A supplier of classroom robotics kits needs a small two-wheeled robot car chassis. Pupils aged 11 to 16 add their own controller board, cells and sensors, then program it to drive, steer and turn on the spot on desks and hard floors indoors. Schools store each car in a tray compartment. Teachers replace worn wheels and drives themselves, with hand tools.

The chassis comes with its motors and motor leads, but without supply or controller. It must take an Arduino Uno board on that board's own hole pattern, a 9 g micro servo (case 22.8 × 12.2 mm, 15.9 mm deep under its ears, screws 27.8 mm apart) and accessories on M3 screws. Each motor lead ends in a two-way socket at 2.54 mm pitch. The body is in the supplier's blue and must stand handling. No edge may have burrs.

The supplier sells through school wholesalers, who compare prices every spring, so the price must hold for years. The maker is a sheet-metal press and plastics moulding shop. Its largest press gives 80 tonnes, and its moulds open in one direction only, without side cores.

| Need | Target or limit |
|---|---|
| Yearly volume | 20,000 |
| Price from the maker | €6.00 |
| Footprint, leads tucked in | 125 × 125 mm at most |
| Height, without the user's parts | 70 mm at most |
| Mass, without the user's parts | 200 g at most |
| Payload on top | 250 g |
| Speed, loaded, level, at 6 V | 0.5 m/s at least |
| Ramp, loaded, steady running | 1 in 6 |
| Start from rest to full speed in 0.3 s, loaded, level | no support lifts |
| Hand pressing on the middle of the top | 50 N, no lasting bend |
| Supply; current per stalled motor | 3 to 6 V; 1.5 A at most |

## Design

## What the ramp, the start and the hand ask

I size for the heaviest case allowed: 200 g of chassis and 250 g of payload, or 4.4 N.

- **Ramp:** 4.4 N × 0.164 = 0.72 N along the slope, plus the drag of any unpowered support.
- **Start:** 0.5 to 0.6 m/s in 0.3 s is about 0.2 g. The centre of mass must lie far enough from the driven axle to resist that.
- **Hand:** 50 N is over ten times the running weight, so it sizes the structure.

## Where the wheels, motors and load go

| Choice | Taken | Weighed against | Why the other loses |
|---|---|---|---|
| Supports | two driven wheels and one ball castor | a castor at each end | a dip in the floor between the castors would take the weight off the driven wheels |
| Axle | 26 mm behind the decks' centre | under the centre | the payload would sit over the axle, and the castor would lift in the 0.2 g start |
| Motor mounting | upright plates held by two decks | plates held by one deck | 0.1 mm of slot play over 1.5 mm of sheet lets a wheel lean 3.8°; over the 24 mm between two decks it is 0.2° |
| Wheels | 7.4 mm wide, own mould | common 26 mm wide wheels | with the same inner face, 47.1 mm out, they reach 146 mm overall |

The motors point forward from the axle, towards the castor, so their combined weight falls between axle and castor. The castor is 71.1 mm ahead of the axle. The price is that the car turns about a point 26 mm behind the middle of its decks.

## Two catalogue gearmotors

Metal-geared micro motors are dearer, and €6.00 has to pay for the whole car, so I use the plastic TT pattern. It is 48:1, and at 6 V it runs free at 200 rpm and stalls at 80 N mm and 1 A. I allow 20 N mm for steady running.

With 60 mm wheels:

| Each wheel | Needed | Available |
|---|---|---|
| Level, loaded | 5 N mm | 20 N mm steady |
| 1 in 6, loaded | 16 N mm | 20 N mm steady |

The castor carries about 36% of 4.4 N, or 1.6 N. At a friction of 0.2 it drags 0.32 N. The ramp therefore needs (0.72 + 0.32) × 30 / 2 = 16 N mm a wheel. On the level the motors slow to about 188 rpm, which is 0.59 m/s.

Under the hand, each wheel carries about 17 N. The output shaft's weakest section is where its flats begin, 7.9 mm from the tread's middle: 17 × 7.9 / 10.4 mm³ = 13 MPa. Doubled for the sharp corner there, that is 26 MPa, against about 40 at yield for moist nylon.

The gearmotor has a shaft end on both sides. The servo's case reaches x = 16.6 mm, beside the right-hand gearbox face at 23.15 mm. A usual 9 mm inner end would run into it, so I order that end 5.5 mm long, which leaves 1 mm. A stock motor without an inner end fits too.

## One deck pattern, used twice

Both decks are a 100 mm circle cut to 85 mm across two flats, in 1.5 mm 5052-H32. The flats lie 0.55 mm outside the gearboxes' outer faces, and the tyres run 4.6 mm outside the flats. Four 24 mm brass posts separate the decks and leave 0.75 mm above and below the 22.5 mm gearboxes.

Each deck has 52 openings and about 1.4 m of cut edge. At 40,000 decks a year that belongs in a die, not on a laser. Cutting everything at once takes 1,390 × 1.5 × 140 N/mm² = 290 kN, about 30 tonnes of the 80. One pattern for both levels means one die, which serves the price.

Three posts stand in holes of the Uno pattern. The user swaps those top deck screws for threaded standoffs, and the fourth board hole is free.

## Holding the drives square without brackets

A flat plate from the decks' sheet is screwed to each gearbox's inboard face. Its tabs enter slots in both decks. At their roots they span 0.06 mm more than the slots, so they wedge. The plate's shoulders are 0.1 mm taller than the posts, so the deck screws spring both decks onto it. This has to resist the twist of a stalled wheel: 80 / 30 × 28.4 mm = 76 N mm.

The long motor screws carry nylon-insert nuts, because the ABS shell creeps and the motor shakes.

## A skid that catches the tail

In an abrupt reversal a loaded car pitches back about its axle. With nothing behind the wheels, its centre of mass needs to rise only 16 mm to put it on its back, and the full speed of 0.59 m/s is worth 18 mm. A nylon skid under the lower deck's tail strikes the floor at 13° of pitch and raises the 16 mm to 28 mm.

The skid hangs 7.5 mm above a level floor, and still clears it by 1.9 mm at the foot of a 1 in 6 ramp. Its end turns up, so that it slides backwards without digging in. It draws straight from the mould, and two more of the castor's screws and nuts hold it.

## A castor and wheels that leave the mould straight

The castor is a 12 mm steel ball in a nylon cage with four fingers. The mouth is 11.6 mm, so the ball snaps in and stays. Such lips normally have to be forced off the mould's core. Here a window behind each lip, open towards the deck, lets the other mould half form it.

The wheel centre parts at the spokes' inboard face, level with one side of the tyre ridge, so the ridge also draws straight. The hub is a push fit on the shaft's flats and one screw retains it.

| Piece | Material | Process |
|---|---|---|
| Deck, motor plate | 5052-H32, anodised blue | pierced and blanked, tumbled |
| Wheel centre | ABS | injection moulded |
| Tyre | silicone | compression moulded |
| Castor cage, tail skid | PA6 | injection moulded |
| Posts, ball, screws, nuts, gearmotors, leads | – | bought |

## Leads

Each motor has a red and a black 26 AWG wire on its outboard tags. They leave through the open sides, ahead of the tyres. There is at least 85 mm of wire, against about 60 mm to the middle of the upper deck. The drives are alike and the left one lies upside down, so the two driver channels take opposite polarity to run straight.

## Assembly and repair

1. Screw the castor cage and the tail skid under the lower deck and snap in the ball.
2. Screw the posts to the lower deck.
3. Solder the leads, and bolt a plate to each gearmotor.
4. Press the plates' tabs into the lower deck.
5. Lower the upper deck and draw it down with four screws.
6. Fit the tyres, push on the wheels and add their screws.

A wheel comes off with one screw. A drive pulls out once the upper deck is off; a board mounted in the post threads must come off first.

## Check against the brief

| Target | Verdict |
|---|---|
| 125 × 125 mm | met: 110.5 mm over the wheel screws, about 120 mm long with the skid |
| Height 70 mm | met: 60 mm, or about 62 mm as the tyres stretch over their rims |
| Mass 200 g | met: about 170 g |
| Payload 250 g | met, within the start limit below: 2.5 N adds about 3 MPa to the decks' 130, against 190 at yield |
| 0.5 m/s loaded | met: 0.59 m/s calculated |
| Ramp 1 in 6 | met: 16 of 20 N mm with the castor's load on the level, about 17 backwards, when the castor carries more |
| Start in 0.3 s | met if the speed is ramped evenly: 0.2 g; the castor lifts at about 0.6 g (payload centred on the deck: centre of mass 25 mm ahead of the axle, 42 mm high). Whether the motors reach full speed in that time is to be tested. Unramped, their stall torque could give up to 160 / 30 / 4.4 = 1.2 g, so the supplier has to be asked to build a ramp into the pupils' code library |
| 50 N on top | to be tested: bending adds about 50 MPa to the stress that the wedged plates leave in the decks, estimated at 130 MPa against 190 at yield; if the decks keep a bend, the wedges' 0.06 mm must come down |
| 3 to 6 V, 1.5 A | met: 1 A stalled |
| Uno, servo, M3, plugs | met: the Uno's four holes; a 23.3 × 12.7 mm servo window, 25.5 mm deep to the lower deck, with screws 27.8 mm apart; 3.2 mm holes for M3; 2.54 mm plugs |
| Blue, no burrs | anodised and tumbled; to be tested on first parts |
| Hand-tool repair | met for a wheel: one screw. To be tested for a drive: the maker supplies spares with their leads soldered on, but the wedged plate has to come out and go back by hand |
| 20,000 a year | met for decks and wheels: 160 of each per working day (250 a year) suit a die and a mould; the slower tyre mould's cavities are still to be worked out |
| €6.00 | not costed; the catalogue gearmotors, single deck pattern and shared sheet serve it. Before release it needs quotes for the bought parts, on terms that hold for years |

**Weak spots**

- The tail skid is untried. Its sum leaves out what the motors add in an abrupt reversal, and a load that sits high or far back is thrown more easily, so the controller must ramp the speed and cells should sit low and forward. Pupils write that program, so before release the skid has to be tested in a loaded reversal at full speed.
- Seating each plate's wedges takes an estimated 90 N. If teachers can't manage that, the tabs need less grip.
- The wheel's push fit depends on a socket only 0.02 mm tight, finer than moulding usually holds, so the mould's core has to be trimmed to measured shafts before release.

design.py (build123d, millimetres) builds the pieces and their assembly, and ends with product, the parts list, where each made piece names the folder of its shop programs. Its other words: bodies: what moves as one, the first standing still; joins: how the copies of a body hold; joints: a tree, each at 0 in the pose drawn; flexible: thin and springy; rolls: how it runs on the floor; cables: drawn only; order: each copy with the way it comes from, and how far; show: about six seconds of the product at work; slack: loose by nature, but captive; along: threaded on before the wire is fixed; carries: the load of its use; yearly: how many are made in a year; spec: the ratings, loads, sizes and flows of such a product; drives: what moves each axis; tools: tool points with their payload.

FILE: design.py
"""Two-deck, two-wheel robot car chassis: two bought 48:1 gearmotors between perforated decks, thin ribbed wheels, a ball castor and a tail skid."""

from math import cos, radians, sin, tan

from build123d import *


UP = (Align.CENTER, Align.CENTER, Align.MIN)
DOWN = (Align.CENTER, Align.CENTER, Align.MAX)
SIDES = (-1, 1)  # left, right
DRAFT = 0.75  # degrees, on moulded walls
FINE_DRAFT = 0.55  # in bores
SHUT_OFF = 3  # where one half of a mould shuts on the other
LEAD_IN = 0.3  # chamfer on bores and shaft ends

# ---- Decks: origin in the centre hole, castor toward -y
SHEET = 1.5  # decks and motor plates
DECK_D = 100
DECK_WIDTH = 85  # across the two flats
DECK_CORNER = 1.5
DECK_GAP = 24
CUT_R = 0.3  # corners of the punches
CENTRE_HOLE = 15
HOLE = 3.2  # holes and slots for M3, ISO 273 fine
UNO_HOLES = [(-23.2, -30.8), (25.1, -32.1), (20, 20), (-7.9, 20)]  # Arduino Uno pattern
POSTS = [*UNO_HOLES[:3], (-UNO_HOLES[2][0], UNO_HOLES[2][1])]
PAIRED_HOLES = [(33, 33), (33, 12.5), (33, -12.5), (33, -33), *UNO_HOLES[2:], (15, 0), (8.5, -8.3), (23.5, -8.3), (5.5, -16.3), (26.5, -16.3)]  # at +x and -x
MIDDLE_HOLES = [47, 40, -40, -47]  # y, on the centre line
SLOTS = [(0, 16, 10), (-10, 12.5, 10), (10, 12.5, 10), (0, -23.5, 20), (-10, -32.5, 15), (10, -32.5, 15)]  # x, y, length
RIM_SLOT_R = 46
RIM_SLOT_ANGLES = (8.5, 33.5)  # from the centre line
CROSS_AT = (16, -16.3)
CROSS_BARS = [(14.4, 5.4), (4.6, 18)]
SIDE_SLOTS = [(38.2, 3, 12), (26.3, 3.2, 7)]  # x, width, length
SERVO_AT = (5.2, 30.5)
SERVO_WINDOW = (23.3, 12.7)  # 9 g micro servo (SG90): its case is 22.8 x 12.2, and hangs 15.9 under its ears
SERVO_HOLE = 2
SERVO_PITCH = 27.8

# ---- Motor plates: wedged in the slots of both decks, and pinched between them by the deck screws
PLATE_X = 22.4  # their middle planes
PLATE_Y = 5.5  # the bare shaft ends pass the rear posts, however these are turned
PLATE_WIDTH = 15
PLATE_PINCH = 0.1  # its shoulders stand this much taller than the posts, so that the decks spring on them
TAB = 5
TAB_SLOT = (1.6, 5.2)
TAB_SLOT_R = 0.15
TAB_TAPER = 0.3  # on each edge of a tab, from root to tip
TAB_GRIP = 0.06  # at their roots, the two tabs span this much more than their slots
TAB_LEAD = 0.2  # the tips' long edges, broken by tumbling

# ---- Posts and screws
POST_AF = 4.6
POST_THREAD = 8  # M3, from each end
DECK_SCREW = (3, 6, 5, 1.9)  # thread, length, head diameter, head height
MOTOR_SCREW = (3, 25, 5.6, 2.4)
CASTOR_SCREW = (2.5, 10, 5, 2.1)
WHEEL_SCREW = (2, 8, 3.8, 1.66)
SHELL_SCREW = (1.7, 14, 3.2, 1.4)  # comes in the gearmotor
MOTOR_NUT = (3, 5.5, 2.4)  # thread, across flats, height of the hexagon
MOTOR_NUT_COLLAR = (5.2, 4.4, 1.6)  # round its nylon insert: diameters, height
CASTOR_NUT = (2.5, 5, 2)

# ---- Gearmotor: the TT pattern, bought complete with its motor and strap; its inside is left undrawn
# Gearbox: z is the output axis, from the inboard face
BOX_THICK = 18.8
HALF = BOX_THICK / 2
BOX_HEIGHT = 22.5
BOX_BACK = 11.3  # behind the axle
BOX_FRONT = 25.5  # ahead of it, to the motor's seat
BOX_CORNERS = (0.8, 4.5)  # front, back
BOX_EDGE = 0.5
SEAM = 0.15  # chamfer on each half, where they meet
MOUNT_X = 20.5  # TT mounting holes, for M3
MOUNT_PITCH = 17.5
MOUNT_HOLE = 3.1
COLLAR_LENGTH = 11
COLLAR_WALL = 1.1
HOOK_X = 30.2  # the face that the strap pulls on
HOOK_STEM = 1.7
HOOK_WIDTH = 4.6
HOOK_LIP = 1  # overhang
HOOK_UNDER = 10.1  # from the motor's axis
HOOK_TOP = 11.2
LUG_LENGTH, LUG_WIDTH, LUG_THICK = 5.6, 5.2, 2.8  # tail lug
LUG_HOLE, LUG_HOLE_AT = 3, 14.3  # TT lug hole, behind the axle
PEG_X, PEG_D, PEG_HEIGHT = 11, 4, 2  # TT locating peg, on the outboard face
RING_D, RING_HEIGHT = 8.4, 0.6  # round the wheel's shaft
SHELL_SCREW_AT, SHELL_SCREW_SINK = (23, 5.8), 1.5  # in the outboard face
CORNER_HOLE_AT, CORNER_HOLE, CORNER_HOLE_DEPTH = (23.7, 9.3), 1.6, 3  # beside them
SHAFT_D, SHAFT_FLATS, SHAFT_FLAT_LENGTH = 5.4, 3.7, 8  # TT wheel shaft
SHAFT_OUT = 9  # on the wheel's side
SHAFT_STUB = 5.5  # the bare inner end is ordered short of the usual 9, to clear a servo in its window
SHAFT_PLAY = 0.2
SHAFT_PILOT, SHAFT_PILOT_DEPTH = 1.6, 7  # for the wheel's screw

# Its motor, size 130: the front on z = 0, the can at -z, the tags toward +y
CAN_D, CAN_FLATS, CAN_LENGTH, CAN_WALL = 20.1, 15.1, 20, 0.5
CAN_NOTCH = (4.6, 2)  # in the round sides, for the end cap's keys: width, depth
CAN_STAKE = (2.4, 1.2)  # in the flat sides, where the can is staked to the cap: width, depth
CAP_LENGTH, CAP_EDGE = 5, 2
CAP_GROOVE, CAP_GROOVE_PITCH = (1.3, 1.4), 2.4  # depth, width
MOTOR_LENGTH = CAN_LENGTH + CAP_LENGTH
CAP_BOSS, CAP_BOSS_FLAT, CAP_BOSS_HEIGHT = 10, 4.1, 1.6
CAP_SLOT, CAP_SLOT_AT = (5, 0.8), 3  # in the boss, opposite its flat
MOTOR_SHAFT, MOTOR_SHAFT_BACK = 2, 27.6
TAG_X, TAG_Z, TAG_ROOT, TAG_TIP = 6.3, -22.7, 5, 9.2
TAG_THICK, TAG_WIDTH = 0.3, 1.8
SOLDER_D = 1.6  # the bead on each tag

# Its strap, in the motor's coordinates
STRAP_THICK = 1.2
STRAP_WIDTH = 9.2
STRAP_RING = 15.8
STRAP_BEND = 2
STRAP_PAD = (12, 9.5)  # width, length
STRAP_WINDOW = (5.6, 4.6)
STRAP_BAR = 1.9  # between window and end

# ---- Wheels: z = 0 in the middle of the tread, +z outboard
WHEEL_D = 60
WHEEL_WIDTH = 7.4
WHEEL_X = 50.8
WHEEL_TURN = {-1: -4, 1: 4}
RIM_BORE, RIM_MOUTH, RIM_SEAT, RIM_WIDTH = 47.2, 48.6, 51.4, 7
RIDGE_D, RIDGE_WIDTH = 55, 2.8  # keeps the tyre on
SPOKES = 5
SPOKE_WIDTH = 4.8
SPOKE_SLOT = (11, 22.6, 2.2)  # from, to, width
SPOKE_Z = (-1.4, 2.8)
SPOKE_BLEND, SPOKE_EDGE = 1, 0.4  # into hub and rim; round the slots' outboard edges
HUB_D, HUB_BOSS, HUB_BOSS_LENGTH = 19, 8.4, 6
HUB_HOLE, HUB_POCKET, HUB_POCKET_FLOOR, HUB_HOLE_PITCH = 3, 2.6, 1.2, 12.7
HUB_GRIP = 0.02  # the socket is a push fit on the TT shaft: this much under its flats
HUB_PLAY = 0.05  # and, at its floor, this much over its diameter, so that the hub can give
RIBS = 160
GROOVE_WIDTH, GROOVE_DEPTH = 0.5, 0.4
TYRE_SHOULDER = 1.2
TYRE_STRETCH = 2  # its bores are 4% under the rim's sizes; the tread is drawn at the wheel's size

# ---- Castor: z = 0 on the face that lies against the deck, +z toward the floor
CASTOR_Y = -45.1
CASTOR_PITCH = 17
BALL_D, BALL_PLAY = 12, 0.15
CAGE_BASE = (24.2, 10.4, 18.2)  # length, width at the ears, width of its lozenge in the middle
CAGE_EAR_R = 2.6
CAGE_BASE_THICK = 3.8
CAGE_BODY = (15.8, 15, 4.5)  # the fingers, where they leave the base
CAGE_BLEND = 1  # along the fingers' edges
CAGE_HEIGHT = 13.3
CAGE_MOUTH = 11.6  # across the lips, which the ball snaps past
LIP_WIDTH = 1.4  # one lip on each finger
LIP_WINDOW_R = 4.1  # inner side of the window that opens each lip to the deck, so that the mould has no undercut
CAGE_SINK = 0.8  # for the screws' heads
CAGE_HOLLOW, CAGE_HOLLOW_DEPTH = (12.4, 8.6, 1.8), 4.8  # under the deck
CAGE_WALL, CAGE_FLUTE_WALL = 1.6, 1.2  # from the hollow to the socket, and to the flutes
SCALLOP_R, SCALLOP_FLOOR = 5, 5.9
ARCH_WIDTH, ARCH_TOP = 5.4, 5.2

# ---- Tail skid: z = 0 on the face that lies against the deck, +z toward the floor; y as on the deck
SKID_Y = 52  # its middle
SKID_PLAN = (10, 30, 3)  # width, length, corners
SKID_SIDE = [(36, 0), (51, 0), (60, 6), (63, 6), (68, 2)]  # y, z of its upper face, drawn past both ends
SKID_BEND = 4
SKID_THICK = CAGE_BASE_THICK - CAGE_SINK  # so that the castor's screws fit
SKID_SCREWS = [(0, y) for y in MIDDLE_HOLES[:2]]

# ---- Leads: x runs from the wires' entry to the plug's mouth
WIRE_D = 1.3
PLUG = (14, 5.1, 2.55)  # two ways, for a 2.54 mm pin header
PLUG_PITCH = 2.54
PLUG_CHANNEL, PLUG_FRONT, PLUG_MOUTH = 1.8, 0.8, 1
PLUG_WINDOW = (2.4, 1.3)  # over each contact's latch
CONTACT_START = 3
PLUG_LIES = {-1: (-6.8, -78.6, -38, 35), 1: (57.3, -90, -42, 0)}  # x, y, heading, roll
LEAD_WAYS = {  # between the two wires of each pair
    -1: [(-50.5, -33, 28.5), (-50.5, -40, 26), (-46, -52, 21.5), (-37, -63, 16.5), (-26, -70.5, 10), (-16, -74.5, 5)],
    1: [(52, -28, 32), (61, -37, 32.5), (63, -46, 30), (57, -66, 22), (48.5, -84, 12.5), (48.5, -88.5, 7)],
}

# ---- Heights and places that follow
AXLE_Z = WHEEL_D / 2
AXLE_Y = PLATE_Y + MOUNT_X
BOX_X = PLATE_X + SHEET / 2  # inboard faces of the gearboxes
LOWER_Z = AXLE_Z - DECK_GAP / 2 - SHEET  # undersides of the decks
UPPER_Z = AXLE_Z + DECK_GAP / 2
BALL_Z = LOWER_Z - BALL_D / 2  # in the cage's coordinates
SOCKET_R = (BALL_D + BALL_PLAY) / 2
LIP_Z = BALL_Z + (SOCKET_R**2 - CAGE_MOUTH**2 / 4) ** 0.5
SHAFT_END = BOX_X + BOX_THICK + SHAFT_OUT - WHEEL_X  # in the wheel's coordinates


def both(x, y):
    """A place and its mirror image across the centre line."""
    return [(-x, y), (x, y)]


def two_flats(diameter, flats):
    """A circle with two flats that face y."""
    with BuildSketch() as outline:
        Circle(diameter / 2)
        Rectangle(diameter + 1, flats, mode=Mode.INTERSECT)
    return outline.sketch


def widening(length):
    """What a finely drafted bore gains in diameter over a length."""
    return 2 * abs(length) * tan(radians(FINE_DRAFT))


def drafted(diameter, narrow_z, wide_z):
    """A finely drafted bore along z, which has its diameter at the narrow end."""
    with BuildPart() as cone:
        with Locations(Plane((0, 0, narrow_z), z_dir=(0, 0, wide_z - narrow_z))):
            Cone(diameter / 2, (diameter + widening(wide_z - narrow_z)) / 2, abs(wide_z - narrow_z), align=UP)
    return cone.part


# ================================================================ chassis


def make_deck():
    with BuildPart() as deck:
        with BuildSketch() as blank:
            Circle(DECK_D / 2)
            Rectangle(DECK_WIDTH, 2 * DECK_D, mode=Mode.INTERSECT)
            fillet([v for v in blank.vertices() if abs(v.X) > DECK_WIDTH / 2 - 0.1], DECK_CORNER)
        extrude(amount=SHEET)
        with BuildSketch():  # round holes
            Circle(CENTRE_HOLE / 2)
            with Locations(*UNO_HOLES[:2], *[p for x, y in PAIRED_HOLES for p in both(x, y)], *[(0, y) for y in MIDDLE_HOLES]):
                Circle(HOLE / 2)
            with Locations(SERVO_AT), GridLocations(SERVO_PITCH, 0, 2, 1):
                Circle(SERVO_HOLE / 2)
        extrude(amount=SHEET, mode=Mode.SUBTRACT)
        with BuildSketch():  # straight and curved slots
            for x, y, length in SLOTS:
                with Locations((x, y)):
                    SlotOverall(length, HOLE, rotation=90)
            near, far = RIM_SLOT_ANGLES
            for start in (90 + near, 90 - far, 270 + near, 270 - far):
                with BuildLine(mode=Mode.PRIVATE) as middle:
                    CenterArc((0, 0), RIM_SLOT_R, start, far - near)
                SlotArc(middle.edge(), HOLE)
        extrude(amount=SHEET, mode=Mode.SUBTRACT)
        with BuildSketch() as windows:
            with Locations(SERVO_AT):
                Rectangle(*SERVO_WINDOW)
            with Locations(*both(*CROSS_AT)):
                for bar in CROSS_BARS:
                    Rectangle(*bar)
            for x, width, length in SIDE_SLOTS:
                with Locations(*both(x, 0)):
                    Rectangle(width, length)
            fillet(windows.vertices(), CUT_R)
            with Locations(*both(PLATE_X, PLATE_Y)), GridLocations(0, PLATE_WIDTH - TAB_GRIP - TAB_SLOT[1], 1, 2):
                RectangleRounded(*TAB_SLOT, TAB_SLOT_R)  # the motor plates' tabs wedge against the outer ends
        extrude(amount=SHEET, mode=Mode.SUBTRACT)
    return deck.part


def make_motor_plate():
    edge, shoulder, tip = PLATE_WIDTH / 2, (DECK_GAP + PLATE_PINCH) / 2, DECK_GAP / 2 + SHEET
    with BuildPart() as plate:
        with BuildSketch() as blank:
            Polygon((0, 0), (edge, 0), (edge, shoulder), (edge - TAB_TAPER, tip), (edge - TAB + TAB_TAPER, tip), (edge - TAB, shoulder), (0, shoulder), align=None)
            fillet(blank.vertices().group_by(Axis.Y)[-1], CUT_R)
            mirror(about=Plane.YZ)
            mirror(about=Plane.XZ)
            with GridLocations(0, MOUNT_PITCH, 1, 2):
                Circle(HOLE / 2, mode=Mode.SUBTRACT)
        extrude(amount=SHEET, dir=(0, 0, 1))
        with BuildSketch(Plane.YZ) as side:  # lead-in across the thickness
            Rectangle(2 * tip, SHEET, align=(Align.CENTER, Align.MIN))
            chamfer(side.vertices(), TAB_LEAD)
        extrude(amount=PLATE_WIDTH, both=True, mode=Mode.INTERSECT)
    return plate.part


def make_post():
    with BuildPart() as post:
        Cylinder(0.59 * POST_AF, DECK_GAP, align=UP)
        chamfer(post.edges().filter_by(GeomType.CIRCLE), 0.4)
        with BuildSketch():
            RegularPolygon(POST_AF / 2, 6, major_radius=False)
        extrude(amount=DECK_GAP, mode=Mode.INTERSECT)
        with Locations((0, 0, 0), (0, 0, DECK_GAP - POST_THREAD)):
            Cylinder(DECK_SCREW[0] / 2, POST_THREAD, align=UP, mode=Mode.SUBTRACT)
    return post.part


def pan_screw(d, length, head, height, pointed=False):
    """A pan head screw with a cross recess."""
    tip, taper = (0.1 * d, 0.8 * d) if pointed else (0.38 * d, 0.12 * d)
    with BuildPart() as screw:
        with BuildSketch(Plane.XZ):
            with BuildLine():
                Polyline((0.28 * head, height), (0, height), (0, -length), (tip, -length), (d / 2, taper - length), (d / 2, 0), (head / 2, 0), (head / 2, 0.45 * height))
                ThreePointArc((head / 2, 0.45 * height), (0.43 * head, 0.8 * height), (0.28 * head, height))
            make_face()
        revolve(axis=Axis.Z)
        for plane in (Plane.XZ, Plane.YZ):
            with BuildSketch(plane):
                Polygon((-0.08 * head, 0.25 * height), (0.08 * head, 0.25 * height), (0.26 * head, height), (-0.26 * head, height), align=None)
            extrude(amount=0.07 * head, both=True, mode=Mode.SUBTRACT)
    return screw.part


def hex_nut(d, flats, height):
    with BuildPart() as nut:
        Cylinder(0.59 * flats, height, align=UP)
        chamfer(nut.edges().filter_by(GeomType.CIRCLE), 0.08 * flats)
        with BuildSketch():
            RegularPolygon(flats / 2, 6, major_radius=False)
            Circle(d / 2, mode=Mode.SUBTRACT)
        extrude(amount=height, mode=Mode.INTERSECT)
    return nut.part


def make_deck_screw():
    return pan_screw(*DECK_SCREW)


def make_motor_screw():
    return pan_screw(*MOTOR_SCREW)


def make_castor_screw():
    return pan_screw(*CASTOR_SCREW)


def make_wheel_screw():
    return pan_screw(*WHEEL_SCREW, pointed=True)


def make_shell_screw():
    return pan_screw(*SHELL_SCREW, pointed=True)


def make_motor_nut():
    """A nylon-insert nut: it stays on when the motor shakes and the shell creeps."""
    d, flats, hexagon = MOTOR_NUT
    foot, top, height = MOTOR_NUT_COLLAR
    with BuildPart() as nut:
        add(hex_nut(d, flats, hexagon))
        with Locations((0, 0, hexagon)):
            Cone(foot / 2, top / 2, height, align=UP)
            Cylinder(d / 2, height, align=UP, mode=Mode.SUBTRACT)
    return nut.part


def make_castor_nut():
    return hex_nut(*CASTOR_NUT)


# ================================================================ castor


def fluted(outline, height, count, radius):
    """A drafted block with round flutes down two or four of its sides, and their edges blended."""
    with BuildPart() as block:
        extrude(outline, amount=height)
        draft(block.faces().sort_by(Axis.Z)[1:-1], Plane.XY, 2 * DRAFT)
        with PolarLocations(SCALLOP_FLOOR + SCALLOP_R, count, 90):
            Cone(radius, radius + height * tan(radians(2 * DRAFT)), height, align=UP, mode=Mode.SUBTRACT)
        fillet([e for e in block.edges(Select.LAST) if e.bounding_box().size.Z > height / 2], CAGE_BLEND)
    return block.part


def lip_strips():
    """Two drafted strips across the diagonals, as wide as the lips."""
    with BuildPart() as strips:
        for angle in (45, 135):
            with BuildSketch(Plane.XZ.rotated((0, 0, angle))):
                Trapezoid(LIP_WIDTH + 2 * CAGE_HEIGHT * tan(radians(SHUT_OFF)), CAGE_HEIGHT, 90 - SHUT_OFF, align=(Align.CENTER, Align.MIN))
            extrude(amount=BALL_D, both=True)
    return strips.part


def cage_hollow():
    """All that is cored from the deck's side: a hollow that keeps the walls even over the ball, and a window up to each lip."""
    with BuildPart() as windows:
        with BuildSketch(Plane.XZ):
            with BuildLine():
                lip, equator = (CAGE_MOUTH / 2, LIP_Z), (SOCKET_R, BALL_Z)
                RadiusArc(lip, equator, SOCKET_R)
                Polyline(equator, (SOCKET_R + BALL_Z * tan(radians(DRAFT)), 0), (LIP_WINDOW_R, 0), (LIP_WINDOW_R + LIP_Z * tan(radians(SHUT_OFF)), LIP_Z), lip)
            make_face()
        revolve(axis=Axis.Z)
        add(lip_strips(), mode=Mode.INTERSECT)
    with BuildPart() as hollow:
        with BuildSketch():
            RectangleRounded(*CAGE_HOLLOW)
            with GridLocations(2 * (SCALLOP_FLOOR + SCALLOP_R), 0, 2, 1):
                Circle(SCALLOP_R + CAGE_FLUTE_WALL, mode=Mode.SUBTRACT)
        extrude(amount=CAGE_HOLLOW_DEPTH, taper=DRAFT)
        with Locations((0, 0, BALL_Z)):
            Sphere(SOCKET_R + CAGE_WALL, rotation=(0, 90, 180), mode=Mode.SUBTRACT)
        add(windows.part)
    return hollow.part


def make_castor_cage():
    with BuildPart() as mouth:  # between the lips, the socket runs straight out from its equator
        add(drafted(2 * SOCKET_R, BALL_Z, CAGE_HEIGHT))
        add(lip_strips(), mode=Mode.SUBTRACT)
    with BuildSketch() as base:  # sweeps from the ears to the fingers
        x, ear, middle = (size / 2 for size in CAGE_BASE)
        Polygon((x, -ear), (x, ear), (0, middle), (-x, ear), (-x, -ear), (0, -middle), align=None)
        fillet([v for v in base.vertices() if abs(v.X) > 1], CAGE_EAR_R)
    with BuildSketch() as body:
        RectangleRounded(*CAGE_BODY)
    with BuildPart() as cage:
        add(fluted(base.sketch, CAGE_BASE_THICK, 2, SCALLOP_R))
        with Locations((0, 0, CAGE_BASE_THICK)):
            add(fluted(body.sketch, CAGE_HEIGHT - CAGE_BASE_THICK, 4, SCALLOP_R + 0.15))
        with BuildSketch(Plane.XZ):  # socket, with the flat that the ball bears on, the lips and their lead-in
            with BuildLine():
                pad = ((SOCKET_R**2 - BALL_D**2 / 4) ** 0.5, BALL_Z - BALL_D / 2)
                lip = (CAGE_MOUTH / 2, LIP_Z)
                ThreePointArc(pad, (SOCKET_R, BALL_Z), lip)
                Polyline(lip, (lip[0] + LEAD_IN, CAGE_HEIGHT), (0, CAGE_HEIGHT), (0, pad[1]), pad)
            make_face()
        revolve(axis=Axis.Z, mode=Mode.SUBTRACT)
        add(mouth.part, mode=Mode.SUBTRACT)
        add(cage_hollow(), mode=Mode.SUBTRACT)
        for plane in (Plane.XZ, Plane.YZ):  # arched windows, which part the four fingers
            with BuildSketch(plane):
                with BuildLine():
                    half, spring = ARCH_WIDTH / 2, ARCH_TOP + ARCH_WIDTH / 2
                    foot = half + widening(CAGE_HEIGHT - spring) / 2
                    ThreePointArc((-half, spring), (0, ARCH_TOP), (half, spring))
                    Polyline((half, spring), (foot, CAGE_HEIGHT), (-foot, CAGE_HEIGHT), (-half, spring))
                make_face()
            extrude(amount=CAGE_BODY[0], both=True, mode=Mode.SUBTRACT)
        with Locations((0, 0, CAGE_BASE_THICK)), GridLocations(CASTOR_PITCH, 0, 2, 1):
            Cylinder(CASTOR_SCREW[0] / 2 + 0.15, CAGE_BASE_THICK, align=DOWN, mode=Mode.SUBTRACT)
            Cylinder(CASTOR_SCREW[2] / 2 + 0.1, CAGE_SINK, align=DOWN, mode=Mode.SUBTRACT)
    return cage.part


def make_castor_ball():
    with BuildPart() as ball:
        Sphere(BALL_D / 2)
    return ball.part


def make_tail_skid():
    """It catches the tail when the car pitches back; its end turns up, so that it slides backwards."""
    with BuildPart() as skid:
        with BuildSketch():
            with Locations((0, SKID_Y)):
                RectangleRounded(*SKID_PLAN)
        extrude(amount=LOWER_Z, taper=DRAFT)
        with BuildSketch(Plane.YZ) as side:
            Polygon(*SKID_SIDE, *[(y, z + SKID_THICK) for y, z in reversed(SKID_SIDE)], align=None)
            fillet([v for v in side.vertices() if abs(v.X - SKID_Y) < SKID_PLAN[1] / 2], SKID_BEND)
        extrude(amount=SKID_PLAN[0], both=True, mode=Mode.INTERSECT)
        with Locations(*SKID_SCREWS):
            Cylinder(CASTOR_SCREW[0] / 2 + 0.15, 3 * SKID_THICK, mode=Mode.SUBTRACT)
    return skid.part


# ================================================================ gearmotor: each shell half has its parting face on z = 0 and its broad face at +z

MOUNTS = [(-MOUNT_X, s * MOUNT_PITCH / 2) for s in SIDES]
SHELL_SCREWS = [(-SHELL_SCREW_AT[0], s * SHELL_SCREW_AT[1]) for s in SIDES]


def shell_half():
    """What both halves share: box, motor collar, strap hook, tail lug and the holes through them."""
    with BuildPart() as half:
        with BuildSketch() as outline:
            with Locations(((BOX_BACK - BOX_FRONT) / 2, 0)):
                Rectangle(BOX_BACK + BOX_FRONT, BOX_HEIGHT)
            fillet(outline.vertices().group_by(Axis.X)[0], BOX_CORNERS[0])
            fillet(outline.vertices().group_by(Axis.X)[-1], BOX_CORNERS[1])
        extrude(amount=HALF, taper=DRAFT)
        fillet(half.faces().sort_by(Axis.Z)[-1].edges(), BOX_EDGE)
        with BuildSketch(Plane.YZ.offset(-BOX_FRONT - COLLAR_LENGTH)):
            add(two_flats(CAN_D + 2 * COLLAR_WALL, CAN_FLATS + 2 * COLLAR_WALL))
            Rectangle(2 * CAN_D, CAN_D, align=(Align.CENTER, Align.MIN), mode=Mode.INTERSECT)
        extrude(amount=COLLAR_LENGTH + COLLAR_WALL)
        with BuildSketch():
            with Locations((BOX_BACK + (LUG_LENGTH - LUG_THICK) / 2, 0)):
                RectangleRounded(LUG_LENGTH + LUG_THICK, LUG_WIDTH, BOX_CORNERS[0])
        extrude(amount=LUG_THICK / 2)
        chamfer(half.faces().sort_by(Axis.Z)[0].edges(), SEAM)
        with BuildSketch(Plane.XZ):
            Polygon((-HOOK_X - HOOK_STEM, 0), (-HOOK_X, 0), (-HOOK_X, HOOK_UNDER), (HOOK_LIP - HOOK_X, HOOK_UNDER), (HOOK_LIP - HOOK_X, HOOK_TOP), (-HOOK_X - HOOK_STEM / 2, HOOK_TOP), (-HOOK_X - HOOK_STEM, HOOK_UNDER), align=None)
        extrude(amount=HOOK_WIDTH / 2, both=True)
        with BuildSketch(Plane.YZ.offset(-BOX_FRONT)):  # the motor's seat
            add(two_flats(CAN_D, CAN_FLATS))
        extrude(amount=-COLLAR_LENGTH, mode=Mode.SUBTRACT)
        with BuildSketch():
            Circle((SHAFT_D + SHAFT_PLAY) / 2)
            with Locations(*MOUNTS):
                Circle(MOUNT_HOLE / 2)
            with Locations((LUG_HOLE_AT, 0)):
                Circle(LUG_HOLE / 2)
        extrude(amount=HALF, mode=Mode.SUBTRACT)
    return half.part


def make_inner_shell():
    with BuildPart() as shell:
        add(shell_half())
        with Locations(*SHELL_SCREWS):
            Cylinder(SHELL_SCREW[0] / 2, SHELL_SCREW[1] + 2 * SHELL_SCREW_SINK - HALF, align=UP, mode=Mode.SUBTRACT)
    return shell.part


def make_outer_shell():
    with BuildPart() as shell:
        add(shell_half())
        with BuildSketch(Plane.XY.offset(HALF)):
            Circle(RING_D / 2)
            Circle((SHAFT_D + SHAFT_PLAY) / 2, mode=Mode.SUBTRACT)
        extrude(amount=RING_HEIGHT)
        with Locations((-PEG_X, 0, HALF)):
            Cylinder(PEG_D / 2, PEG_HEIGHT, align=UP)
        with Locations((0, 0, HALF)), Locations(*SHELL_SCREWS):
            CounterBoreHole(SHELL_SCREW[0] / 2 + 0.1, SHELL_SCREW[2] / 2 + 0.1, SHELL_SCREW_SINK)
        with Locations((-CORNER_HOLE_AT[0], 0, HALF)), GridLocations(0, 2 * CORNER_HOLE_AT[1], 1, 2):
            Hole(CORNER_HOLE / 2, CORNER_HOLE_DEPTH)
    return shell.part


def make_output_shaft():
    low, high = -SHAFT_STUB, BOX_THICK + SHAFT_OUT
    with BuildPart() as shaft:
        with Locations((0, 0, low)):
            Cylinder(SHAFT_D / 2, high - low, align=UP)
        with Locations((0, 0, HALF)), GridLocations(0, SHAFT_FLATS + SHAFT_D, 1, 2):  # two flats at each end
            for way in SIDES:
                with Locations((0, 0, way * (HALF + SHAFT_OUT))):
                    Box(SHAFT_D, SHAFT_D, 2 * SHAFT_FLAT_LENGTH, mode=Mode.SUBTRACT)
        ends = shaft.edges().group_by(Axis.Z)
        chamfer(ends[0] + ends[-1], LEAD_IN)
        with Locations((0, 0, high)):
            Hole(SHAFT_PILOT / 2, SHAFT_PILOT_DEPTH)
    return shaft.part


def cap_keys():
    """Where the end cap shows through the can's rim: a key in each round side, and a stake in each flat."""
    with BuildPart() as keys:
        with BuildSketch(Plane.XY.offset(-CAN_LENGTH)):
            add(two_flats(CAN_D, CAN_FLATS))
            with GridLocations(CAN_D, 0, 2, 1):
                Rectangle(4 * CAP_GROOVE[0], CAN_NOTCH[0], mode=Mode.INTERSECT)
        extrude(amount=CAN_NOTCH[1])
        with Locations((0, 0, -CAN_LENGTH)), GridLocations(0, CAN_FLATS - CAN_WALL, 1, 2):
            Box(CAN_STAKE[0], CAN_WALL, CAN_STAKE[1], align=UP)
    return keys.part


def make_motor_can():
    with BuildPart() as can:
        Cylinder(MOTOR_SHAFT / 2, MOTOR_SHAFT_BACK, align=DOWN)
        chamfer(can.edges().sort_by(Axis.Z)[0], LEAD_IN)
        extrude(two_flats(CAN_D, CAN_FLATS), amount=-CAN_LENGTH)
        add(cap_keys(), mode=Mode.SUBTRACT)
    return can.part


def cap_boss(play):
    """The end cap's boss, with its flat toward -y."""
    with BuildSketch() as outline:
        Circle(CAP_BOSS / 2 + play)
        with Locations((0, -CAP_BOSS_FLAT - play)):
            Rectangle(2 * CAP_BOSS, 2 * CAP_BOSS, align=(Align.CENTER, Align.MIN), mode=Mode.INTERSECT)
    return outline.sketch


def make_motor_brush():
    """The brush's outer end: its tag, with the bead of solder that holds the wire."""
    with BuildPart() as brush:
        with Locations((TAG_X, (TAG_ROOT + TAG_TIP) / 2, TAG_Z)):
            Box(TAG_THICK, TAG_TIP - TAG_ROOT, TAG_WIDTH)
        with Locations((TAG_X, TAG_TIP - SOLDER_D / 3, TAG_Z)):
            Sphere(SOLDER_D / 2)
    return brush.part


def make_motor_cap():
    with BuildPart() as cap:
        with BuildSketch(Plane.XY.offset(-CAN_LENGTH)):
            add(two_flats(CAN_D, CAN_FLATS))
        extrude(amount=-CAP_LENGTH)
        fillet(cap.faces().sort_by(Axis.Z)[0].edges(), CAP_EDGE)
        add(cap_keys())
        with BuildSketch(Plane.XY.offset(-MOTOR_LENGTH)):
            add(cap_boss(0))
            with Locations((0, CAP_SLOT_AT)):
                Rectangle(*CAP_SLOT, mode=Mode.SUBTRACT)
        extrude(amount=-CAP_BOSS_HEIGHT)
        with Locations((0, 0, -MOTOR_LENGTH)), GridLocations(CAN_D, CAP_GROOVE_PITCH, 2, 2):
            Box(2 * CAP_GROOVE[0], CAP_GROOVE[1], CAP_LENGTH + CAN_NOTCH[1] / 2, align=UP, mode=Mode.SUBTRACT)  # grooves that run up into the keys
        with Locations((0, (TAG_ROOT + TAG_TIP) / 2, TAG_Z)), GridLocations(2 * TAG_X, 0, 2, 1):
            Box(TAG_THICK, TAG_TIP - TAG_ROOT, TAG_WIDTH, mode=Mode.SUBTRACT)
        Cylinder(MOTOR_SHAFT / 2 + 0.03, 2 * MOTOR_SHAFT_BACK, mode=Mode.SUBTRACT)
    return cap.part


def make_motor_strap():
    """As it sits on the hooks; the gearmotor's maker gives it its tension."""
    seat = -MOTOR_LENGTH  # inside of the ring
    window_end = BOX_FRONT - HOOK_X
    end = window_end + STRAP_BAR

    def u_shape(grow):
        with BuildSketch(Plane.YZ) as side:
            with Locations((0, end)):
                Rectangle(CAN_FLATS + 2 * (COLLAR_WALL + grow), end - seat + grow, align=(Align.CENTER, Align.MAX))
            fillet(side.vertices().group_by(Axis.Y)[0], STRAP_BEND + grow)
        return side.sketch

    with BuildPart() as strap:
        extrude(u_shape(STRAP_THICK), amount=STRAP_RING, both=True)
        extrude(u_shape(0), amount=STRAP_RING, both=True, mode=Mode.SUBTRACT)
        with BuildPart(mode=Mode.INTERSECT):  # ring, legs and pads
            with Locations((0, 0, seat - STRAP_THICK)):
                Cylinder(STRAP_RING / 2, STRAP_THICK + STRAP_BEND, align=UP)
                Box(STRAP_WIDTH, 2 * STRAP_RING, end - seat, align=UP)
            with BuildSketch(Plane.XZ):
                with Locations((0, end - STRAP_PAD[1] / 2)):
                    RectangleRounded(*STRAP_PAD, 1.2)
            extrude(amount=STRAP_RING, both=True)
        with BuildSketch(Plane.XZ):
            with Locations((0, window_end - STRAP_WINDOW[1] / 2)):
                RectangleRounded(*STRAP_WINDOW, 0.4)
        extrude(amount=STRAP_RING, both=True, mode=Mode.SUBTRACT)
        with BuildSketch(Plane.XY.offset(seat)):
            add(cap_boss(0.1))
        extrude(amount=-STRAP_THICK, mode=Mode.SUBTRACT)
    return strap.part


# ================================================================ wheels


def make_wheel():
    low, high = SPOKE_Z
    edge, ridge = RIM_WIDTH / 2, RIDGE_WIDTH / 2
    slot_from, slot_to, slot_width = SPOKE_SLOT
    with BuildPart() as spoke:
        with BuildSketch(Plane.XY.offset(low)):
            with Locations((HUB_BOSS / 2, 0)):
                Rectangle((RIM_MOUTH - HUB_BOSS) / 2, SPOKE_WIDTH, align=(Align.MIN, Align.CENTER))
        extrude(amount=high - low, taper=DRAFT)
        with BuildSketch(Plane.XY.offset(high).reverse()):
            with Locations(((slot_from + slot_to) / 2, 0)):
                SlotOverall(slot_to - slot_from, slot_width)
        extrude(amount=high - low, taper=DRAFT, mode=Mode.SUBTRACT)
    with BuildPart() as socket:  # for the TT shaft; its flats have no draft, so that they grip all along
        add(drafted(SHAFT_D + HUB_PLAY, SHAFT_END, low - HUB_BOSS_LENGTH))
        Box(HUB_D, SHAFT_FLATS - HUB_GRIP, HUB_D, mode=Mode.INTERSECT)
    with BuildPart() as wheel:
        with BuildSketch(Plane.XZ):  # rim, with the ridge that keeps the tyre on
            seat, top = RIM_SEAT / 2, RIDGE_D / 2
            lean = (edge - ridge) * tan(radians(2 * DRAFT))
            bore = [(RIM_MOUTH / 2, edge), (RIM_BORE / 2, low), (RIM_MOUTH / 2, -edge)]
            inboard = [(seat - lean, -edge), (seat, -ridge), (top, -ridge)]
            outboard = [(top - lean, ridge - 2 * LEAD_IN), (top - 2 * LEAD_IN, ridge), (seat, ridge), (seat - lean, edge)]
            Polygon(*bore, *inboard, *outboard, align=None)
        revolve(axis=Axis.Z)
        with BuildSketch(Plane.XY.offset(low)):
            Circle(HUB_D / 2)
        extrude(amount=high - low, taper=DRAFT)
        with PolarLocations(0, SPOKES):
            add(spoke.part)
        fillet(wheel.edges().filter_by(GeomType.HYPERBOLA) + wheel.edges().filter_by(GeomType.BSPLINE), SPOKE_BLEND)  # the spokes' sides, into rim and hub
        fillet([e for slot in wheel.faces().filter_by_position(Axis.Z, high - 0.01, high + 0.01)[0].inner_wires() for e in slot.edges()], SPOKE_EDGE)
        with Locations((0, 0, low)):
            Cone(HUB_BOSS / 2 - 0.1, HUB_BOSS / 2, HUB_BOSS_LENGTH, align=DOWN)
        add(socket.part, mode=Mode.SUBTRACT)
        chamfer(wheel.faces().sort_by(Axis.Z)[0].inner_wires()[0].edges(), LEAD_IN)
        with Locations((0, 0, high)):
            Cylinder(WHEEL_SCREW[0] / 2 + 0.1, high, align=DOWN, mode=Mode.SUBTRACT)
        with PolarLocations(HUB_HOLE_PITCH / 2, 2, 45):
            add(drafted(HUB_HOLE, low, high), mode=Mode.SUBTRACT)
        with PolarLocations(HUB_HOLE_PITCH / 2, 2, 135):
            add(drafted(HUB_POCKET, high - HUB_POCKET_FLOOR, low), mode=Mode.SUBTRACT)
    return wheel.part


def make_tyre():
    seat, channel = (RIM_SEAT - TYRE_STRETCH) / 2, (RIDGE_D - TYRE_STRETCH) / 2
    with BuildPart() as tyre:
        with BuildSketch(Plane.XZ) as section:
            with Locations((seat, 0)):
                Rectangle(WHEEL_D / 2 - seat, WHEEL_WIDTH, align=(Align.MIN, Align.CENTER))
                Rectangle(channel - seat, RIDGE_WIDTH, align=(Align.MIN, Align.CENTER), mode=Mode.SUBTRACT)
            fillet(section.vertices().group_by(Axis.X)[-1], TYRE_SHOULDER)
        revolve(axis=Axis.Z)
        with PolarLocations(WHEEL_D / 2, RIBS, 180 / RIBS):
            Box(2 * GROOVE_DEPTH, GROOVE_WIDTH, WHEEL_WIDTH, mode=Mode.SUBTRACT)
    return tyre.part


# ================================================================ plugs


def make_plug_housing():
    length, width, thick = PLUG
    ahead = (Align.MIN, Align.CENTER, Align.CENTER)
    with BuildPart() as housing:
        Box(length, width, thick, align=ahead)
        chamfer(housing.edges().filter_by(Axis.X), 0.15)
        with GridLocations(0, PLUG_PITCH, 1, 2):
            Box(length - PLUG_FRONT, PLUG_CHANNEL, PLUG_CHANNEL, align=ahead, mode=Mode.SUBTRACT)
            Box(length, PLUG_MOUTH, PLUG_MOUTH, align=ahead, mode=Mode.SUBTRACT)
        with Locations((CONTACT_START + 0.5, 0, thick / 2)), GridLocations(0, PLUG_PITCH, 1, 2):
            Box(*PLUG_WINDOW, thick / 2, align=ahead, mode=Mode.SUBTRACT)
    return housing.part


def make_plug_contact():
    length = PLUG[0] - PLUG_FRONT - CONTACT_START
    with BuildPart() as contact:
        with BuildSketch(Plane.YZ):
            RectangleRounded(PLUG_CHANNEL, PLUG_CHANNEL, 0.4)
        extrude(amount=length)
        with BuildSketch(Plane.YZ.offset(length)):
            Rectangle(PLUG_MOUTH, PLUG_MOUTH)  # socket; the crimp lies behind it
        extrude(amount=-0.6 * length, mode=Mode.SUBTRACT)
    return contact.part


# ================================================================ places; s is -1 on the left and 1 on the right


def drive(s):
    """Both drives are alike; the left one lies upside down."""
    return Plane((s * BOX_X, AXLE_Y, AXLE_Z), x_dir=(0, 1, 0), z_dir=(s, 0, 0)).location


def motor(s):
    return drive(s) * Plane((-BOX_FRONT, 0, HALF), x_dir=(0, 1, 0), z_dir=(1, 0, 0)).location


def shaft_place(s):
    return drive(s) * Rot(0, 0, WHEEL_TURN[s])


def wheel_place(s):
    return shaft_place(s) * Pos(0, 0, WHEEL_X - BOX_X)


def plug(s):
    x, y, heading, roll = PLUG_LIES[s]
    z = (PLUG[1] * abs(sin(radians(roll))) + PLUG[2] * cos(radians(roll))) / 2
    return Pos(x, y, z) * Rot(0, 0, heading) * Rot(roll, 0, 0)


def wire(s, pole):
    """One wire from a motor's tag to its plug's contact; pole is -1 for the red one and 1 for the black."""
    tag = (motor(s) * Pos(pole * TAG_X, TAG_TIP, TAG_Z)).position
    entry, crimp = [(plug(s) * Pos(x, pole * PLUG_PITCH / 2, 0)).position for x in (-1.5, CONTACT_START)]
    aside = [Vector(-0.4 * s, 0, 0.6 * s)] + [Vector(0.5, 0.35, -0.35 * (s > 0))] * 5
    points = [tag, *[Vector(p) + pole * a for p, a in zip(LEAD_WAYS[s], aside)], entry, crimp]
    ways = [Vector(s, -0.1, 0), *[(c - b).normalized() + (b - a).normalized() for a, b, c in zip(points, points[1:-2], points[2:])], crimp - entry, crimp - entry]
    through = [["frame", list(p), list(w.normalized())] for p, w in zip(points, ways)]
    return {"d": WIRE_D, "finish": "red plastic" if pole < 0 else "black plastic", "through": through}


if __name__ == "__main__":
    deck, motor_plate, post, deck_screw = make_deck(), make_motor_plate(), make_post(), make_deck_screw()
    castor_cage, castor_ball, castor_screw, castor_nut = make_castor_cage(), make_castor_ball(), make_castor_screw(), make_castor_nut()
    tail_skid = make_tail_skid()
    inner_shell, outer_shell, shell_screw, output_shaft = make_inner_shell(), make_outer_shell(), make_shell_screw(), make_output_shaft()
    motor_can, motor_cap, motor_brush, motor_strap = make_motor_can(), make_motor_cap(), make_motor_brush(), make_motor_strap()
    motor_screw, motor_nut = make_motor_screw(), make_motor_nut()
    wheel, tyre, wheel_screw = make_wheel(), make_tyre(), make_wheel_screw()
    plug_housing, plug_contact = make_plug_housing(), make_plug_contact()
    flip = Rot(180, 0, 0)
    brush_places = [Location(), Pos(0, 0, 2 * TAG_Z) * Rot(0, 180, 0)]
    assembly = Compound(children=[
        Pos(0, 0, LOWER_Z) * deck,  # Deck-1
        Pos(0, 0, UPPER_Z) * deck,  # Deck-2
        *[Pos(x, y, LOWER_Z + SHEET) * post for x, y in POSTS],  # Post
        *[Pos(x, y, LOWER_Z) * flip * deck_screw for x, y in POSTS],  # Deck screw
        *[Pos(x, y, UPPER_Z + SHEET) * deck_screw for x, y in POSTS],  # Deck screw
        Pos(0, CASTOR_Y, LOWER_Z) * flip * castor_cage,  # Castor cage-1
        Pos(0, CASTOR_Y, BALL_D / 2) * castor_ball,  # Castor ball-1
        Pos(0, 0, LOWER_Z) * Rot(0, 180, 0) * tail_skid,  # Tail skid-1
        *[Pos(x, y, LOWER_Z - CAGE_BASE_THICK + CAGE_SINK) * flip * castor_screw for x, y in [*both(CASTOR_PITCH / 2, CASTOR_Y), *SKID_SCREWS]],  # Castor screw
        *[Pos(x, y, LOWER_Z + SHEET) * castor_nut for x, y in [*both(CASTOR_PITCH / 2, CASTOR_Y), *SKID_SCREWS]],  # Castor nut
        *[drive(s) * Pos(-MOUNT_X, 0, -SHEET) * motor_plate for s in SIDES],  # Motor plate
        *[drive(s) * Pos(x, y, -SHEET) * flip * motor_screw for s in SIDES for x, y in MOUNTS],  # Motor screw
        *[drive(s) * Pos(x, y, BOX_THICK) * motor_nut for s in SIDES for x, y in MOUNTS],  # Motor nut
        *[drive(s) * Pos(0, 0, HALF) * flip * inner_shell for s in SIDES],  # Inner shell
        *[drive(s) * Pos(0, 0, HALF) * outer_shell for s in SIDES],  # Outer shell
        *[drive(s) * Pos(x, y, BOX_THICK - SHELL_SCREW_SINK) * shell_screw for s in SIDES for x, y in SHELL_SCREWS],  # Shell screw
        *[shaft_place(s) * output_shaft for s in SIDES],  # Output shaft
        *[motor(s) * motor_can for s in SIDES],  # Motor can
        *[motor(s) * motor_cap for s in SIDES],  # Motor cap
        *[motor(s) * place * motor_brush for s in SIDES for place in brush_places],  # Motor brush
        *[motor(s) * motor_strap for s in SIDES],  # Motor strap
        *[wheel_place(s) * wheel for s in SIDES],  # Wheel
        *[wheel_place(s) * tyre for s in SIDES],  # Tyre
        *[wheel_place(s) * Pos(0, 0, SPOKE_Z[1]) * wheel_screw for s in SIDES],  # Wheel screw
        *[plug(s) * plug_housing for s in SIDES],  # Plug housing
        *[plug(s) * Pos(CONTACT_START, pole * PLUG_PITCH / 2, 0) * plug_contact for s in SIDES for pole in SIDES],  # Plug contact
    ])


GEARMOTOR = "TT gear motor 1:48, 3-6 V, 200 rpm, 0.08 N m and 1 A stalled, shaft on both sides, inner end 5.5 long"
LEAD = "motor lead, red and black 26 AWG, with 2-way 2.54 mm socket plug"
DRIVES = [("left", 1, -1), ("right", 2, 1)]  # name, number of its copies, side
BLUE = "#1b9ad6 anodised aluminium"


def pair(name, n):
    """The two copies of a piece that drive n has."""
    return [f"{name}-{2 * n - 1}", f"{name}-{2 * n}"]


def drive_steps(side, n, s):
    """A gearmotor is bolted to its plate, and the plate's tabs are pressed into the lower deck, which then holds it upright."""
    unit = [f"{piece}-{n}" for piece in ("Inner shell", "Outer shell", "Output shaft", "Motor can", "Motor cap", "Motor strap")] + pair("Shell screw", n) + pair("Motor brush", n)
    return [
        {"group": f"{side} drive", "steps": [
            {"put": unit},
            {"put": [f"Motor plate-{n}"], "from": [-s, 0, 0], "travel": 15},
            {"put": pair("Motor screw", n), "from": [-s, 0, 0], "travel": 35},
            {"put": pair("Motor nut", n), "from": [s, 0, 0], "travel": 12},  # tightened lightly, as they bear on ABS
        ]},
        {"put": [f"@{side} drive"], "from": [0, 0, 1], "travel": 45},
        {"put": [f"Plug housing-{n}", *pair("Plug contact", n)], "from": [0, 0, 1], "travel": 20},
    ]


def wheel_steps(side, n, s):
    """The wheels go on last, when both decks hold the drives."""
    return [
        {"group": f"{side} wheel", "steps": [{"put": [f"Wheel-{n}"]}, {"put": [f"Tyre-{n}"], "from": [s, 0, 0], "travel": 10}]},
        {"put": [f"@{side} wheel"], "from": [s, 0, 0], "travel": 15},
        {"put": [f"Wheel screw-{n}"], "from": [s, 0, 0], "travel": 12},
    ]


product = {
    "name": "Two-wheel robot car chassis",
    "yearly": 20000,
    "pieces": {
        "Deck": {"folder": "deck", "material": "aluminium 5052-H32", "finish": BLUE},
        "Motor plate": {"folder": "motor_plate", "material": "aluminium 5052-H32", "finish": BLUE},
        "Wheel": {"folder": "wheel", "material": "ABS", "finish": "black plastic"},
        "Tyre": {"folder": "tyre", "material": "silicone", "finish": "black rubber"},
        "Castor cage": {"folder": "castor_cage", "material": "PA6", "finish": "white plastic"},
        "Tail skid": {"folder": "tail_skid", "material": "PA6", "finish": "white plastic"},
        "Castor ball": {"bought": "BALL 12"},
        "Castor screw": {"bought": "ISO7045 M2.5x10"},
        "Castor nut": {"bought": "ISO4032 M2.5"},
        "Motor screw": {"bought": "ISO7045 M3x25"},
        "Motor nut": {"bought": "ISO10511 M3"},
        "Wheel screw": {"bought": "TAPPING 2x8"},
        "Deck screw": {"bought": "pan head screw M3 x 6, cross recess, small head 5.0", "material": "steel", "finish": "nickel", "grams": 0.5,
                       "threads": [{"male": True, "d": 3, "pitch": 0.5, "from": [0, 0, 0], "to": [0, 0, -DECK_SCREW[1]]}]},
        "Post": {"bought": "hexagon standoff M3 x 24, female-female, 4.6 across flats, brass", "material": "brass", "finish": "brass", "grams": 2.9,
                 "threads": [{"male": False, "d": 3, "pitch": 0.5, "from": [0, 0, a], "to": [0, 0, b]} for a, b in ((0, POST_THREAD), (DECK_GAP, DECK_GAP - POST_THREAD))]},
        "Inner shell": {"bought": GEARMOTOR, "material": "ABS", "finish": "#f0c419 plastic", "grams": 5.3},  # each half with its share of the gears
        "Outer shell": {"bought": GEARMOTOR, "material": "ABS", "finish": "#f0c419 plastic", "grams": 5.3},
        "Shell screw": {"bought": GEARMOTOR, "material": "steel", "finish": "nickel", "grams": 0.2},
        "Output shaft": {"bought": GEARMOTOR, "material": "nylon", "finish": "white plastic", "grams": 1},
        "Motor can": {"bought": GEARMOTOR, "material": "steel", "finish": "zinc steel", "grams": 15.9},  # with magnets and armature
        "Motor cap": {"bought": GEARMOTOR, "material": "nylon", "finish": "black plastic", "grams": 1},
        "Motor brush": {"bought": GEARMOTOR, "material": "phosphor bronze", "finish": "tin", "grams": 0.03},
        "Motor strap": {"bought": GEARMOTOR, "material": "PC", "finish": "clear", "grams": 0.4, "flexible": True},
        "Plug housing": {"bought": LEAD, "material": "nylon", "finish": "black plastic", "grams": 0.8},
        "Plug contact": {"bought": LEAD, "material": "brass", "finish": "brass", "grams": 0.1},
    },
    "bodies": {
        "frame": ["Deck-1"],
        "ball": ["Castor ball-1"],
        **{f"{side} wheel": [f"{piece}-{n}" for piece in ("Output shaft", "Wheel", "Tyre", "Wheel screw")] for side, n, s in DRIVES},
    },
    "joins": [
        *[[f"Motor plate-{n}", deck, "press"] for side, n, s in DRIVES for deck in ("Deck-1", "Deck-2")],
        *[[f"Wheel-{n}", f"Output shaft-{n}", "press"] for side, n, s in DRIVES],
        *[[f"Tyre-{n}", f"Wheel-{n}", "press"] for side, n, s in DRIVES],
        ["Castor ball-1", "Castor cage-1", "snap"],  # the ball snaps past the lips, and then is only captive and turns freely
    ],
    "joints": [
        *[{"name": f"{side} wheel", "type": "hinge", "on": "frame", "moves": f"{side} wheel", "at": [s * (BOX_X + HALF), AXLE_Y, AXLE_Z], "axis": [1, 0, 0]} for side, n, s in DRIVES],
        {"name": "castor", "type": "ball", "on": "frame", "moves": "ball", "at": [0, CASTOR_Y, BALL_D / 2], "axis": [0, 0, 1], "slack": True},
    ],
    # The gearmotor's ratings at 6 V: it runs free at 200 rpm and stalls at 0.08 N m; a quarter of that is for steady running.
    "drives": [{"joint": f"{side} wheel", "by": [f"Outer shell-{n}", f"Output shaft-{n}"], "rated": 0.02, "peak": 0.08, "speed": 1200} for side, n, s in DRIVES],
    "rolls": {"along": [0, -1, 0], "wheels": [[f"{side} wheel", f"Tyre-{n}"] for side, n, s in DRIVES]},
    # With the whole payload on the upper deck the castor lifts at 0.6 g: the user's controller ramps the speed, 0.3 s from rest to full (0.2 g).
    "tools": [{"on": "Deck-2", "at": [0, 0, UPPER_Z + SHEET], "payload_kg": 0.25}],
    "carries": [{"on": ["Deck-2"], "newtons": 2.5}],
    # The chassis is sold without supply, controller, sensors or stop button; it has no brakes or encoders.
    # Rail: 3 to 6 V from the user's cells, through the user's fuse, switch and two-channel H-bridge; 2 A with both motors stalled.
    # Left motor: channel A, left plug, red wire to the upper tag, black wire to the lower; 0.16 A free, 0.4 A at rated torque, 1 A stalled.
    # Right motor: channel B, right plug, red wire to the lower tag, black wire to the upper; the same currents.
    # The left drive lies upside down, so the two channels take opposite polarity to run straight.
    # The 26 AWG wires bear 2.2 A, the plugs' contacts 3 A.
    "cables": [wire(s, pole) for s in SIDES for pole in SIDES],
    "order": [
        {"put": ["Deck-1"]},
        {"put": ["Castor cage-1", "Tail skid-1"], "from": [0, 0, -1], "travel": 10},
        {"put": [f"Castor screw-{k}" for k in range(1, 5)], "from": [0, 0, -1], "travel": 25},
        {"put": [f"Castor nut-{k}" for k in range(1, 5)], "from": [0, 0, 1], "travel": 10},
        {"put": ["Castor ball-1"], "from": [0, 0, -1], "travel": 12},
        {"put": [f"Post-{k}" for k in range(1, 5)], "from": [0, 0, 1], "travel": 10},
        {"put": [f"Deck screw-{k}" for k in range(1, 5)], "from": [0, 0, -1], "travel": 22},
        *[step for side, n, s in DRIVES for step in drive_steps(side, n, s)],
        {"put": ["Deck-2"], "from": [0, 0, 1], "travel": 25},
        {"put": [f"Deck screw-{k}" for k in range(5, 9)], "from": [0, 0, 1], "travel": 12},  # they draw the deck down on the tabs
        *[step for side, n, s in DRIVES for step in wheel_steps(side, n, s)],
    ],
    "show": [
        {"move": {"roll": 200}, "seconds": 2.2},
        {"move": {"roll": -80}, "seconds": 2.6},
        {"move": {"roll": 0}, "seconds": 1.2},
    ],
    "spec": {"grams": 170, "volts": 6},
}
